**Kick-off: tiered counter display rack**

Small shops that sell cigarettes, spices and nail polish lose sales because goods stacked flat on the counter hide one another. We want a tiered display rack that shows them all. It is a cheap product, so cost comes before looks. Plan for 20,000 racks a year.

**What it must do**
- Hold 50 king-size packs, each 55 mm wide, 22 mm deep and 88 mm tall, standing upright and facing the customer.
- Show at least 35 mm of the packs in each tier above those in the tier in front.
- Let customers see the goods through the rack from the front and the sides.
- Carry 1.5 kg on every tier, since jars weigh more than packs. No tier may sag more than 1 mm.
- Stand safely with any one tier loaded and the others empty, even if the goods are all at the front or back of that tier.
- Not catch packs or scratch hands.

**Limits**
- At most 340 mm wide, 300 mm deep and 230 mm high when empty, over everything that sticks out.
- At most 800 g, to keep the packed parcel in the 1 kg postal band.
- The parcel may be no more than 60 mm thick. The shopkeeper puts the rack together with one common hand tool.
- It stands loose on counters that are wiped wet, so only its feet may touch the counter.
- It will stand in window sun, at up to 50 °C.

**Our side**

We make household and shop goods. There is money for one new forming tool, and that tool must also serve later racks with more or fewer tiers. We have no labour for hand finishing or for assembly beyond packing.

# The design

## Fifty packs in a small footprint

Six packs side by side need 330 mm. Walls, guide ribs, fixings and side supports add about 26 mm, which makes 356 mm against the 340 allowed. So a row is five packs, 275 mm long, and the rack needs ten rows. The question is how to group them.

| Grouping | Result at the brief's limits | Verdict |
|---|---|---|
| Ten tiers, one row each | Even with trays of no height, the step is at most 230 / 9 = 26 mm; 35 is needed | Fails |
| Four tiers, three rows each | 75 mm a tier, so the full 300 mm of depth; 20 packs at the front | Loses |
| Five tiers, two rows each | 53 mm a tier, 265 mm deep; 25 packs at the front | Chosen |

Each tier steps 53 mm back and 41 mm up, so 41 mm of each front pack shows above the tier in front.

## A staircase that fits a 60 mm parcel

| Layout | Parcel and tooling | Verdict |
|---|---|---|
| One-piece stepped shell | Far thicker than 60 mm; the tool makes one tier count only | Fails |
| Shelves glued between side plates | Just as bulky, and needs bench labour | Fails |
| Five like trays bolted between two like panels | Packs flat; one tray tool serves any tier count | Chosen |

Laid side by side, the trays cover 295 x 265 mm and are 39 mm high. Two panels and the back brace on top bring the stack to about 47 mm, which leaves 13 mm for carton and wrapping.

## Seeing through it, in the sun

The rack has to be transparent. Polystyrene is cheaper but yellows in window sun. Acrylic passes about 92% of light, keeps its colour and stands about 75 °C for long periods. It is brittle, and that governs the joints.

## The tray as a beam

Two rows of packs need 275 x 44 mm. The tray is 47.5 mm wide inside at the floor, and 280 mm is clear between the guide ribs at its ends. The rim is 39 mm high, 2 mm below the underside of the next tray.

Floor and long walls form a channel with a second moment of area of about 36,000 mm⁴. With a modulus of 3,000 MPa, 15 N spread over 294.6 mm gives 5 x 15 x 294.6³ / (384 x 3,000 x 36,000) = 0.05 mm of sag. The floor dips about as much again between the walls. Stiffening ribs are not needed.

Mass sets the upper limit on the wall. At 1.8 mm a tray weighs about 85 g. At 2.5 mm the rack would reach about 910 g.

## Joining brittle plastic with one screwdriver

Snap hooks would have to flex a brittle material. A screw cutting its own thread would have about 2 mm of wall to grip and would wedge it apart. So M4 screws pass through plain 4.5 mm holes into steel nuts, and the plastic is only squeezed.

- **Two screws at each end, 20 mm apart.** Once creep has loosened it, a single screw would let the tray roll when only its front row is filled. In that case the goods sit up to 12.7 mm off centre, and the worst screw carries about 4 + 5 = 9 N.
- **Tightening to 0.25 N m.** This gives about 0.25 / (0.2 x 0.004) = 310 N. With friction of 0.2, each screw then holds about 62 N before the joint slips.
- **A washer under each nut.** I allow 15 MPa on the plastic. A bare nut would put 310 N on a ring from 4.5 to 7 mm across, which is 14 MPa, and ISO 4032 lets its bearing face be as small as 5.9 mm across, which would give 27. A washer 8 mm across brings this down to about 9 MPa.
- **Square seats.** The end wall leans 2 degrees for moulding. Each hole therefore has an 11 mm pad outside, level with the rim, and an 8.8 mm flat inside, wide enough for the washer with all its play. Without them, panel and washer would bear on one edge.
- **Screw length.** Panel 2.7 + wall 2.1 + washer 0.5 + nut 3.2 = 8.5 mm. A standard 8 mm screw ends 0.5 mm inside the nut, so the tip does not catch packs, and over 2 mm of steel thread is ample for 310 N.
- **Ribs beside the nuts.** The nuts stand about 3.4 mm proud of the end wall and would catch packs. A rib on either side of each nut stands 0.5 mm past it and slopes back into the wall above it, so packs slide by. The two ribs leave 16 mm between them for a fingertip.

## Panels that are also the feet

The front edge is upright, a slope follows the trays, and a level top runs beside the highest one. The slope passes 2 to 5 mm above the front rims of the lower four trays, and the top is level with the fifth rim.

The rear edge drops straight to the counter. If the foot ended below the front of the top tray, 1.5 kg in that tray's back row would pull with 15 N x 39 mm = 590 N mm, against at most 7.5 N x 75 mm = 560 from the rack's own weight, and the rack would tip.

The panels reach 3 mm below the lowest tray. They are 2.7 mm thick, the light gauge of 3 mm sheet; 4 mm would take the rack past 800 g. The holes are not countersunk, so one part serves both sides. Cut edges are square and could scratch, so the sheet cutter bevels the outer ones by 0.3 mm by machine, at extra cost.

A flat plate of the same sheet, 50 mm high, braces the back. It has a tab at each end that sits in a slot in the panel, and the trays' screws hold the panels against it, so it needs no fixings of its own. With 0.3 mm of slack at its ends and in its slots, the rack can lean 206 x (0.3 / 50 + 0.3 / 295) = 1.4 mm sideways. Without it, the trays bear on the panels over only 23 mm of height, and the same slack would allow 206 x 0.3 / 23 = 2.7 mm.

## Where the one tool goes

The tray is needed 100,000 times a year and has the more complex shape, so it gets the mould. The 40,000 panels and 20,000 braces are flat and need no tool.

| Piece | Count | Material | Process | What it asks of the shape |
|---|---|---|---|---|
| Tray | 5 | Clear acrylic | Injection moulded in one cavity through a heated nozzle with a shut-off pin, parted at the rim, pushed off by a stripper plate | Even walls; draft of 1.5 degrees on the sides and 2 on the ends, 0.5 on the flanks of the ribs; rounded corners and rim; a small slide at each end for holes and pads |
| Side panel | 2 | Clear acrylic sheet | Laser cut with the film on, holes first; outer edges bevelled by machine | Through cuts only; holes well clear of the edges (centres 16.5 mm in or more) |
| Back brace | 1 | Clear acrylic sheet | Laser cut with the film on; long edges bevelled by machine | Through cuts only; the panels' thickness |
| Screw ISO 7045 M4 x 8 | 20 | Zinc-plated steel | Bought | Flat seat under the head |
| Washer ISO 7092 M4 | 20 | Zinc-plated steel | Bought | Flat seat 8.8 mm across |
| Nut ISO 4032 M4 | 20 | Zinc-plated steel | Bought | Room for a finger, reached from above |

The nozzle fills the tray at the middle of the floor, and its pin closes level with the underside. It makes the mould dearer, but a plain sprue would have to be cut off every tray at the press. The core's shoulder rounds the inner edge of the rim, and the stripper plate the outer one. The longest flow path is about 187 mm, or 104 wall thicknesses, inside the 150 I allow. Draft frees the core by 1.3 mm at each end, against 0.73 mm of shrinkage (0.5% of 145.5 mm). Above each nut, the flat leans outward and runs out into the wall, because a closed pocket would lock the tray on the core.

Two panels nested slope to slope take about 319 x 254 mm of sheet, a quarter less than two separate rectangles. The brace takes another 300 x 50 mm.

## Putting it together on the counter

1. Peel the film off and take one panel.
2. Add the trays from the lowest up, each with two screws from outside and two washers and nuts inside, all loose.
3. Put one tab of the brace into the first panel's slot. Fit the second panel over the other tab, with its ten screws, washers and nuts.
4. Stand the rack on a flat surface so that it squares itself, then tighten. A finger holds each nut.

## Check against the brief

| Target | Verdict |
|---|---|
| 50 packs | Met: ten a tray, with 5 mm of play in length and 3.5 mm in depth |
| 35 mm showing | Met: 41 mm at every step |
| Goods seen through the rack | Met; only the screws, washers and nuts are opaque |
| 1.5 kg a tier, 1 mm sag | Met when new: about 0.1 mm. Not shown for later: creep is to be tested, and once it frees the joints, their play lets a tray's edge drop 0.5 + 15.5 x 1 / 20 = 1.3 mm |
| Any one tier loaded | Met: the outermost row's centre stays 12 mm inside the feet |
| No catching or scratching | To be tested: screw tips end inside the nuts, ribs stand 0.5 mm past the nuts, tray rims are rounded and the outer sheet edges bevelled; packs and hands must still be tried on them |
| 340 x 300 x 230 mm | Met: 306 x 265 x 206 mm, screw heads included |
| 800 g | Met: 5 x 85 + 2 x 120 + 47 for the brace + 50 for screws, washers and nuts = about 760 g, as in the specification |
| 60 mm parcel | Met: contents 47 mm |
| One hand tool | To be tested: a cross-head screwdriver is enough if a finger between the ribs can hold each nut up to 0.25 N m; if not, the tray needs ribs shaped to stop the nut turning yet leave room for the washer, which is about as wide as the nut's corners |
| Only feet on the counter | Met: 3 mm under the lowest tray, and still over 1.5 mm under the tray's edge if the joints slip and tilt through all their play |
| Window sun, 50 °C | Material suitable; loss of clamping force to be tested |
| One tool, other tier counts | Met: the tray mould |
| No hand finishing, packing only | Met: the sheet edges are bevelled by machine, and the trays leave the mould with no sprue to cut off |
| Low cost | Not costed: prices for the mould, sheet work and bought parts are needed before release |

The weak spots, all still open:
- An overtightened screw cracks the plastic. Even with the washers, the 15 MPa I allow is reached at about 0.25 x 15 / 9 = 0.4 N m, which a common screwdriver easily passes. The joint needs wider washers under both nut and screw head, with a wider seat in the tray, or something that limits the torque, and must then be tested with a heavy hand.
- Creep loosens the clamped joints, and the screws will need retightening. Until then the back brace limits the sideways lean, but does not take it away. To keep the sag within 1 mm, the joints must hold their grip at 50 °C, with spring washers if need be, or the holes must fit the screws more closely.
- Alcohol cleaners can craze the stressed plastic around the holes. Try the usual ones on tightened joints; if they craze, the parts must be annealed or the plastic changed.
- The end wall thins to about 1.6 mm above each nut, and the nut flats have no draft, so they may drag on the core. The mould maker has to agree to both, or the flats get a slight draft and the wall there more thickness.

design.py (build123d, millimetres) builds the pieces and their assembly, and ends with product, the parts list, where each made piece names the folder of its shop programs. Its other words: bodies: what moves as one, the first standing still; order: each copy with the way it comes from, and how far; carries: the load of its use; yearly: how many are made in a year; spec: the ratings, loads, sizes and flows of such a product.

FILE: design.py
"""Five-tier clear counter display rack: five trays bolted between two side panels."""
from math import radians, tan

from build123d import *


# Rack
WIDTH = 300  # over the side panels
TIERS = 5
RUN, RISE = 53, 41  # from one tray to the next
FOOT = 3  # under the lowest tray
PANEL_T = 2.7  # the light gauge of 3 mm acrylic sheet

# Tray
TRAY_L, TRAY_W, TRAY_H = WIDTH - 2 * PANEL_T, 53, 39  # at the rim
WALL = 1.8
SIDE_DRAFT, END_DRAFT = 1.5, 2  # degrees, inside and outside alike
INNER_R = 1
OUTER_R = INNER_R + WALL
RIM_R = 0.6  # both edges of the rim
HOLE_D = 4.5  # clearance for M4, ISO 273 medium
HOLE_PITCH, HOLE_Z = 20, 21
PAD_D, PAD_R = 11, 0.4  # outside each hole, level with the rim, for the panel
SEAT_D, SEAT_T = 9.6, 2.1  # the washer's flat, square to the screw, and the wall from there to the pad
SEAT_R, RUN_OUT_DRAFT = 0.4, 1  # the flat's rounded edge, and its lean above the nut
END_HOLES = [(side * HOLE_PITCH / 2, HOLE_Z) for side in (-1, 1)]
NUT_SEAT = TRAY_L / 2 - SEAT_T
RIB_PLACES = (-19.5, -2.5, 2.5, 19.5)  # one on either side of each nut
RIB_W, RIB_DRAFT, RIB_R = 1.4, 0.5, 0.3  # width at the foot, lean of the flanks, rounded edges
RIB_KNEE, RIB_TOP = 26, 37  # between these heights the rib slopes back into the wall
RIB_LEAD = 0.5  # past the nut
RIM = Plane.XY.offset(TRAY_H)

# Side panel
DEPTH = (TIERS - 1) * RUN + TRAY_W
HEIGHT = FOOT + (TIERS - 1) * RISE + TRAY_H
FRONT_H, TOP_L = 48, 54
SLOPE_R, CORNER_R = 5, 1.5
PANEL_CORNERS = {
    (0, 0): CORNER_R,
    (DEPTH, 0): CORNER_R,  # square rear foot
    (DEPTH, HEIGHT): CORNER_R,
    (DEPTH - TOP_L, HEIGHT): SLOPE_R,
    (0, FRONT_H): SLOPE_R,
}
BEVEL = 0.3  # outer edges of the sheet parts, by machine

# Back brace, of the panels' sheet
BRACE_H, TAB_H = 50, 30
BRACE_PLACE = (DEPTH - 20, 95)  # its middle (y, z), from the panel's lower front corner
SLOT_FIT, SLOT_R = 0.3, 0.4  # the slot's play over the tab, and its rounded corners

# Screw ISO 7045 M4 x 8, washer ISO 7092 M4 and nut ISO 4032 M4
THREAD_D, SCREW_L, TIP_CHAMFER = 4, 8, 0.4  # the tip ends 0.5 mm inside the nut
HEAD_D, HEAD_H, HEAD_RIM = 8, 3.1, 1.4  # pan head
RECESS_D, RECESS_W, RECESS_DEPTH = 4.4, 1, 2.4  # cross recess No. 2
NUT_AF, NUT_H, NUT_CHAMFER = 7, 3.2, 30
WASHER_D, WASHER_HOLE, WASHER_H = 8, 4.3, 0.5

# Places (y, z), from the panel's lower front corner
TRAY_PLACES = [(TRAY_W / 2 + i * RUN, FOOT + i * RISE) for i in range(TIERS)]
HOLE_PLACES = [(y + dy, z + dz) for y, z in TRAY_PLACES for dy, dz in END_HOLES]

TRAY_LOAD = 15  # newtons of goods in each tray


def tapered_block(inset):
    """The tray's outer body, set in by so much at the walls and the floor."""
    with BuildPart() as block:
        with BuildSketch(RIM):
            Rectangle(TRAY_L - 2 * inset, TRAY_W - 2 * inset)
        extrude(amount=inset - TRAY_H)
        draft(block.faces().filter_by(Axis.X), RIM, -END_DRAFT)
        draft(block.faces().filter_by(Axis.Y), RIM, -SIDE_DRAFT)
        fillet(block.edges().filter_by_position(Axis.Z, -WALL, TRAY_H - WALL), OUTER_R - inset)
    return block.part


def guide_ribs():
    """Ribs that keep packs off the nuts. They reach into the end walls, and above the nuts they slope back into them."""
    knee = NUT_SEAT - WASHER_H - NUT_H - RIB_LEAD
    foot = knee - RIB_KNEE * tan(radians(END_DRAFT))
    profile = [(foot, 0), (knee, RIB_KNEE), (TRAY_L / 2 - WALL, RIB_TOP)]
    with BuildPart() as ribs:
        with BuildSketch(Plane.YZ):
            with Locations(*[(y, 0) for y in RIB_PLACES]):
                Trapezoid(RIB_W, RIB_TOP, 90 - RIB_DRAFT, align=(Align.CENTER, Align.MIN))
        extrude(amount=WIDTH / 2, both=True)
        with BuildSketch(Plane.XZ):
            Polygon(*profile, *[(-x, z) for x, z in reversed(profile)], align=None)
        extrude(amount=TRAY_W / 2, both=True, mode=Mode.SUBTRACT)
        fillet(ribs.edges().filter_by_position(Axis.Z, 1, RIB_TOP - 1), RIB_R)
    return ribs.part


def tray_room():
    """The inside of a tray. Above each nut its flat leans outward and runs out into the wall, so the core draws freely."""
    seat_top = Plane.XY.offset(HOLE_Z + SEAT_D / 2)
    with BuildPart() as room:
        with BuildSketch(Plane.YZ):
            with Locations(*END_HOLES):
                Circle(SEAT_D / 2)
                Rectangle(SEAT_D, TRAY_H - HOLE_Z, align=(Align.CENTER, Align.MIN))
        extrude(amount=NUT_SEAT, both=True)
        for run_out in split(room.part, seat_top, mode=Mode.PRIVATE).solids():
            add(run_out.draft(run_out.faces().filter_by(Axis.X), seat_top, -RUN_OUT_DRAFT))
        fillet(room.edges().filter_by(GeomType.CIRCLE), SEAT_R)
        add(tapered_block(WALL))
        add(guide_ribs(), mode=Mode.SUBTRACT)
    return room.part


def make_tray():
    """Open box with two screw holes in each end; it bears on the panel with its rim and two pads."""
    with BuildPart() as tray:
        add(tapered_block(0))
        with BuildSketch(Plane.YZ):
            with Locations(*END_HOLES):
                Circle(PAD_D / 2)
        extrude(amount=TRAY_L / 2, both=True)
        fillet(tray.edges(Select.NEW), PAD_R)
        add(tray_room(), mode=Mode.SUBTRACT)
        fillet(tray.faces().sort_by(Axis.Z)[-1].edges(), RIM_R)
        with BuildSketch(Plane.YZ):
            with Locations(*END_HOLES):
                Circle(HOLE_D / 2)
        extrude(amount=TRAY_L / 2, both=True, mode=Mode.SUBTRACT)
    return tray.part


def make_side_panel():
    """Flat plate, the same for both sides: x runs to the rear, y upward."""
    with BuildPart() as panel:
        with BuildSketch() as outline:
            Polygon(*PANEL_CORNERS, align=None)
            for corner, radius in PANEL_CORNERS.items():
                fillet(outline.vertices().sort_by_distance(corner)[0], radius)
            with Locations(*HOLE_PLACES):
                Circle(HOLE_D / 2, mode=Mode.SUBTRACT)
            with Locations(BRACE_PLACE):
                RectangleRounded(PANEL_T + SLOT_FIT, TAB_H + SLOT_FIT, SLOT_R, mode=Mode.SUBTRACT)
        extrude(amount=PANEL_T)
        chamfer([edge for face in panel.faces().filter_by(Axis.Z) for edge in face.outer_wire().edges()], BEVEL)
    return panel.part


def make_brace():
    """Flat plate that fits between the panels, with a tab at each end for their slots."""
    with BuildPart() as brace:
        with BuildSketch():
            Rectangle(TRAY_L, BRACE_H)
            Rectangle(WIDTH, TAB_H)
        extrude(amount=PANEL_T / 2, both=True)
        chamfer(brace.edges().group_by(SortBy.LENGTH)[-1], BEVEL)
    return brace.part


def make_screw():
    with BuildPart() as screw:
        with BuildSketch(Plane.XZ):
            with BuildLine():
                Polyline((0, HEAD_H), (0, -SCREW_L), (THREAD_D / 2, -SCREW_L), (THREAD_D / 2, 0), (HEAD_D / 2, 0), (HEAD_D / 2, HEAD_RIM))
                TangentArc((0, HEAD_H), (HEAD_D / 2, HEAD_RIM), tangent=(1, 0))
            make_face()
        revolve(axis=Axis.Z)
        chamfer(screw.edges().sort_by(Axis.Z)[0], TIP_CHAMFER)
        for plane in (Plane.XZ, Plane.YZ):
            with BuildSketch(plane):
                with Locations((0, HEAD_H)):
                    Trapezoid(RECESS_D, RECESS_DEPTH, 60, rotation=180, align=(Align.CENTER, Align.MIN))
            extrude(amount=RECESS_W / 2, both=True, mode=Mode.SUBTRACT)
    return screw.part


def make_nut():
    with BuildPart() as nut:
        with BuildSketch(Plane.XZ):
            with BuildLine():
                corner = (NUT_AF + NUT_H / tan(radians(NUT_CHAMFER))) / 2
                Polyline((THREAD_D / 2, 0), (NUT_AF / 2, 0), (corner, NUT_H / 2), (NUT_AF / 2, NUT_H), (THREAD_D / 2, NUT_H), close=True)
            make_face()
        revolve(axis=Axis.Z)
        with BuildSketch():
            RegularPolygon(NUT_AF / 2, 6, major_radius=False)
        extrude(amount=NUT_H, mode=Mode.INTERSECT)
    return nut.part


def make_washer():
    with BuildPart() as washer:
        with BuildSketch():
            Circle(WASHER_D / 2)
            Circle(WASHER_HOLE / 2, mode=Mode.SUBTRACT)
        extrude(amount=WASHER_H)
    return washer.part


if __name__ == "__main__":
    tray, panel, brace = make_tray(), make_side_panel(), make_brace()
    screw, washer, nut = make_screw(), make_washer(), make_nut()
    assembly = Compound(children=[
        Plane.YZ.offset(-WIDTH / 2).location * panel,  # Side panel-1
        Plane.YZ.offset(TRAY_L / 2).location * panel,  # Side panel-2
        Pos(0, *BRACE_PLACE) * Rot(X=90) * brace,  # Brace-1
        *[Pos(0, y, z) * tray for y, z in TRAY_PLACES],  # Tray
        *[Pos(side * WIDTH / 2, y, z) * Rot(Y=side * 90) * screw for side in (-1, 1) for y, z in HOLE_PLACES],  # Screw
        *[Pos(side * NUT_SEAT, y, z) * Rot(Y=-side * 90) * washer for side in (-1, 1) for y, z in HOLE_PLACES],  # Washer
        *[Pos(side * (NUT_SEAT - WASHER_H), y, z) * Rot(Y=-side * 90) * nut for side in (-1, 1) for y, z in HOLE_PLACES],  # Nut
    ])


def bolting(first, count, side):
    """Screws go in from outside, washers and nuts from inside the tray; all stay loose until the rack stands square, then take 0.25 N m."""
    numbers = range(first, first + count)
    return [{"put": [f"Screw-{n}" for n in numbers], "from": [side, 0, 0], "travel": 15},
            {"put": [f"Washer-{n}" for n in numbers], "from": [-side, 0, 0], "travel": 10},
            {"put": [f"Nut-{n}" for n in numbers], "from": [-side, 0, 0], "travel": 10}]


product = {
    "name": "Five-tier display rack",
    "yearly": 20000,
    "pieces": {
        "Tray": {"folder": "tray", "material": "acrylic", "finish": "clear"},
        "Side panel": {"folder": "side_panel", "material": "acrylic", "finish": "clear"},
        "Brace": {"folder": "brace", "material": "acrylic", "finish": "clear"},
        "Screw": {"bought": "ISO7045 M4x8", "finish": "zinc steel"},
        "Washer": {"bought": "ISO7092 M4", "finish": "zinc steel"},
        "Nut": {"bought": "ISO4032 M4", "finish": "zinc steel"},
    },
    "bodies": {"rack": ["Side panel-1"]},
    "order": [
        {"put": ["Side panel-1"]},
        *[step for i in range(TIERS) for step in ({"put": [f"Tray-{i + 1}"], "from": [1, 0, 0], "travel": 20}, *bolting(2 * i + 1, 2, -1))],
        {"put": ["Brace-1"], "from": [1, 0, 0], "travel": 20},
        {"put": ["Side panel-2"], "from": [1, 0, 0], "travel": 20},
        *bolting(len(HOLE_PLACES) + 1, len(HOLE_PLACES), 1),
    ],
    "carries": [{"on": [f"Tray-{i + 1}"], "newtons": TRAY_LOAD} for i in range(TIERS)],
    "spec": {"size": [300, 270, 210], "grams": 760},
}
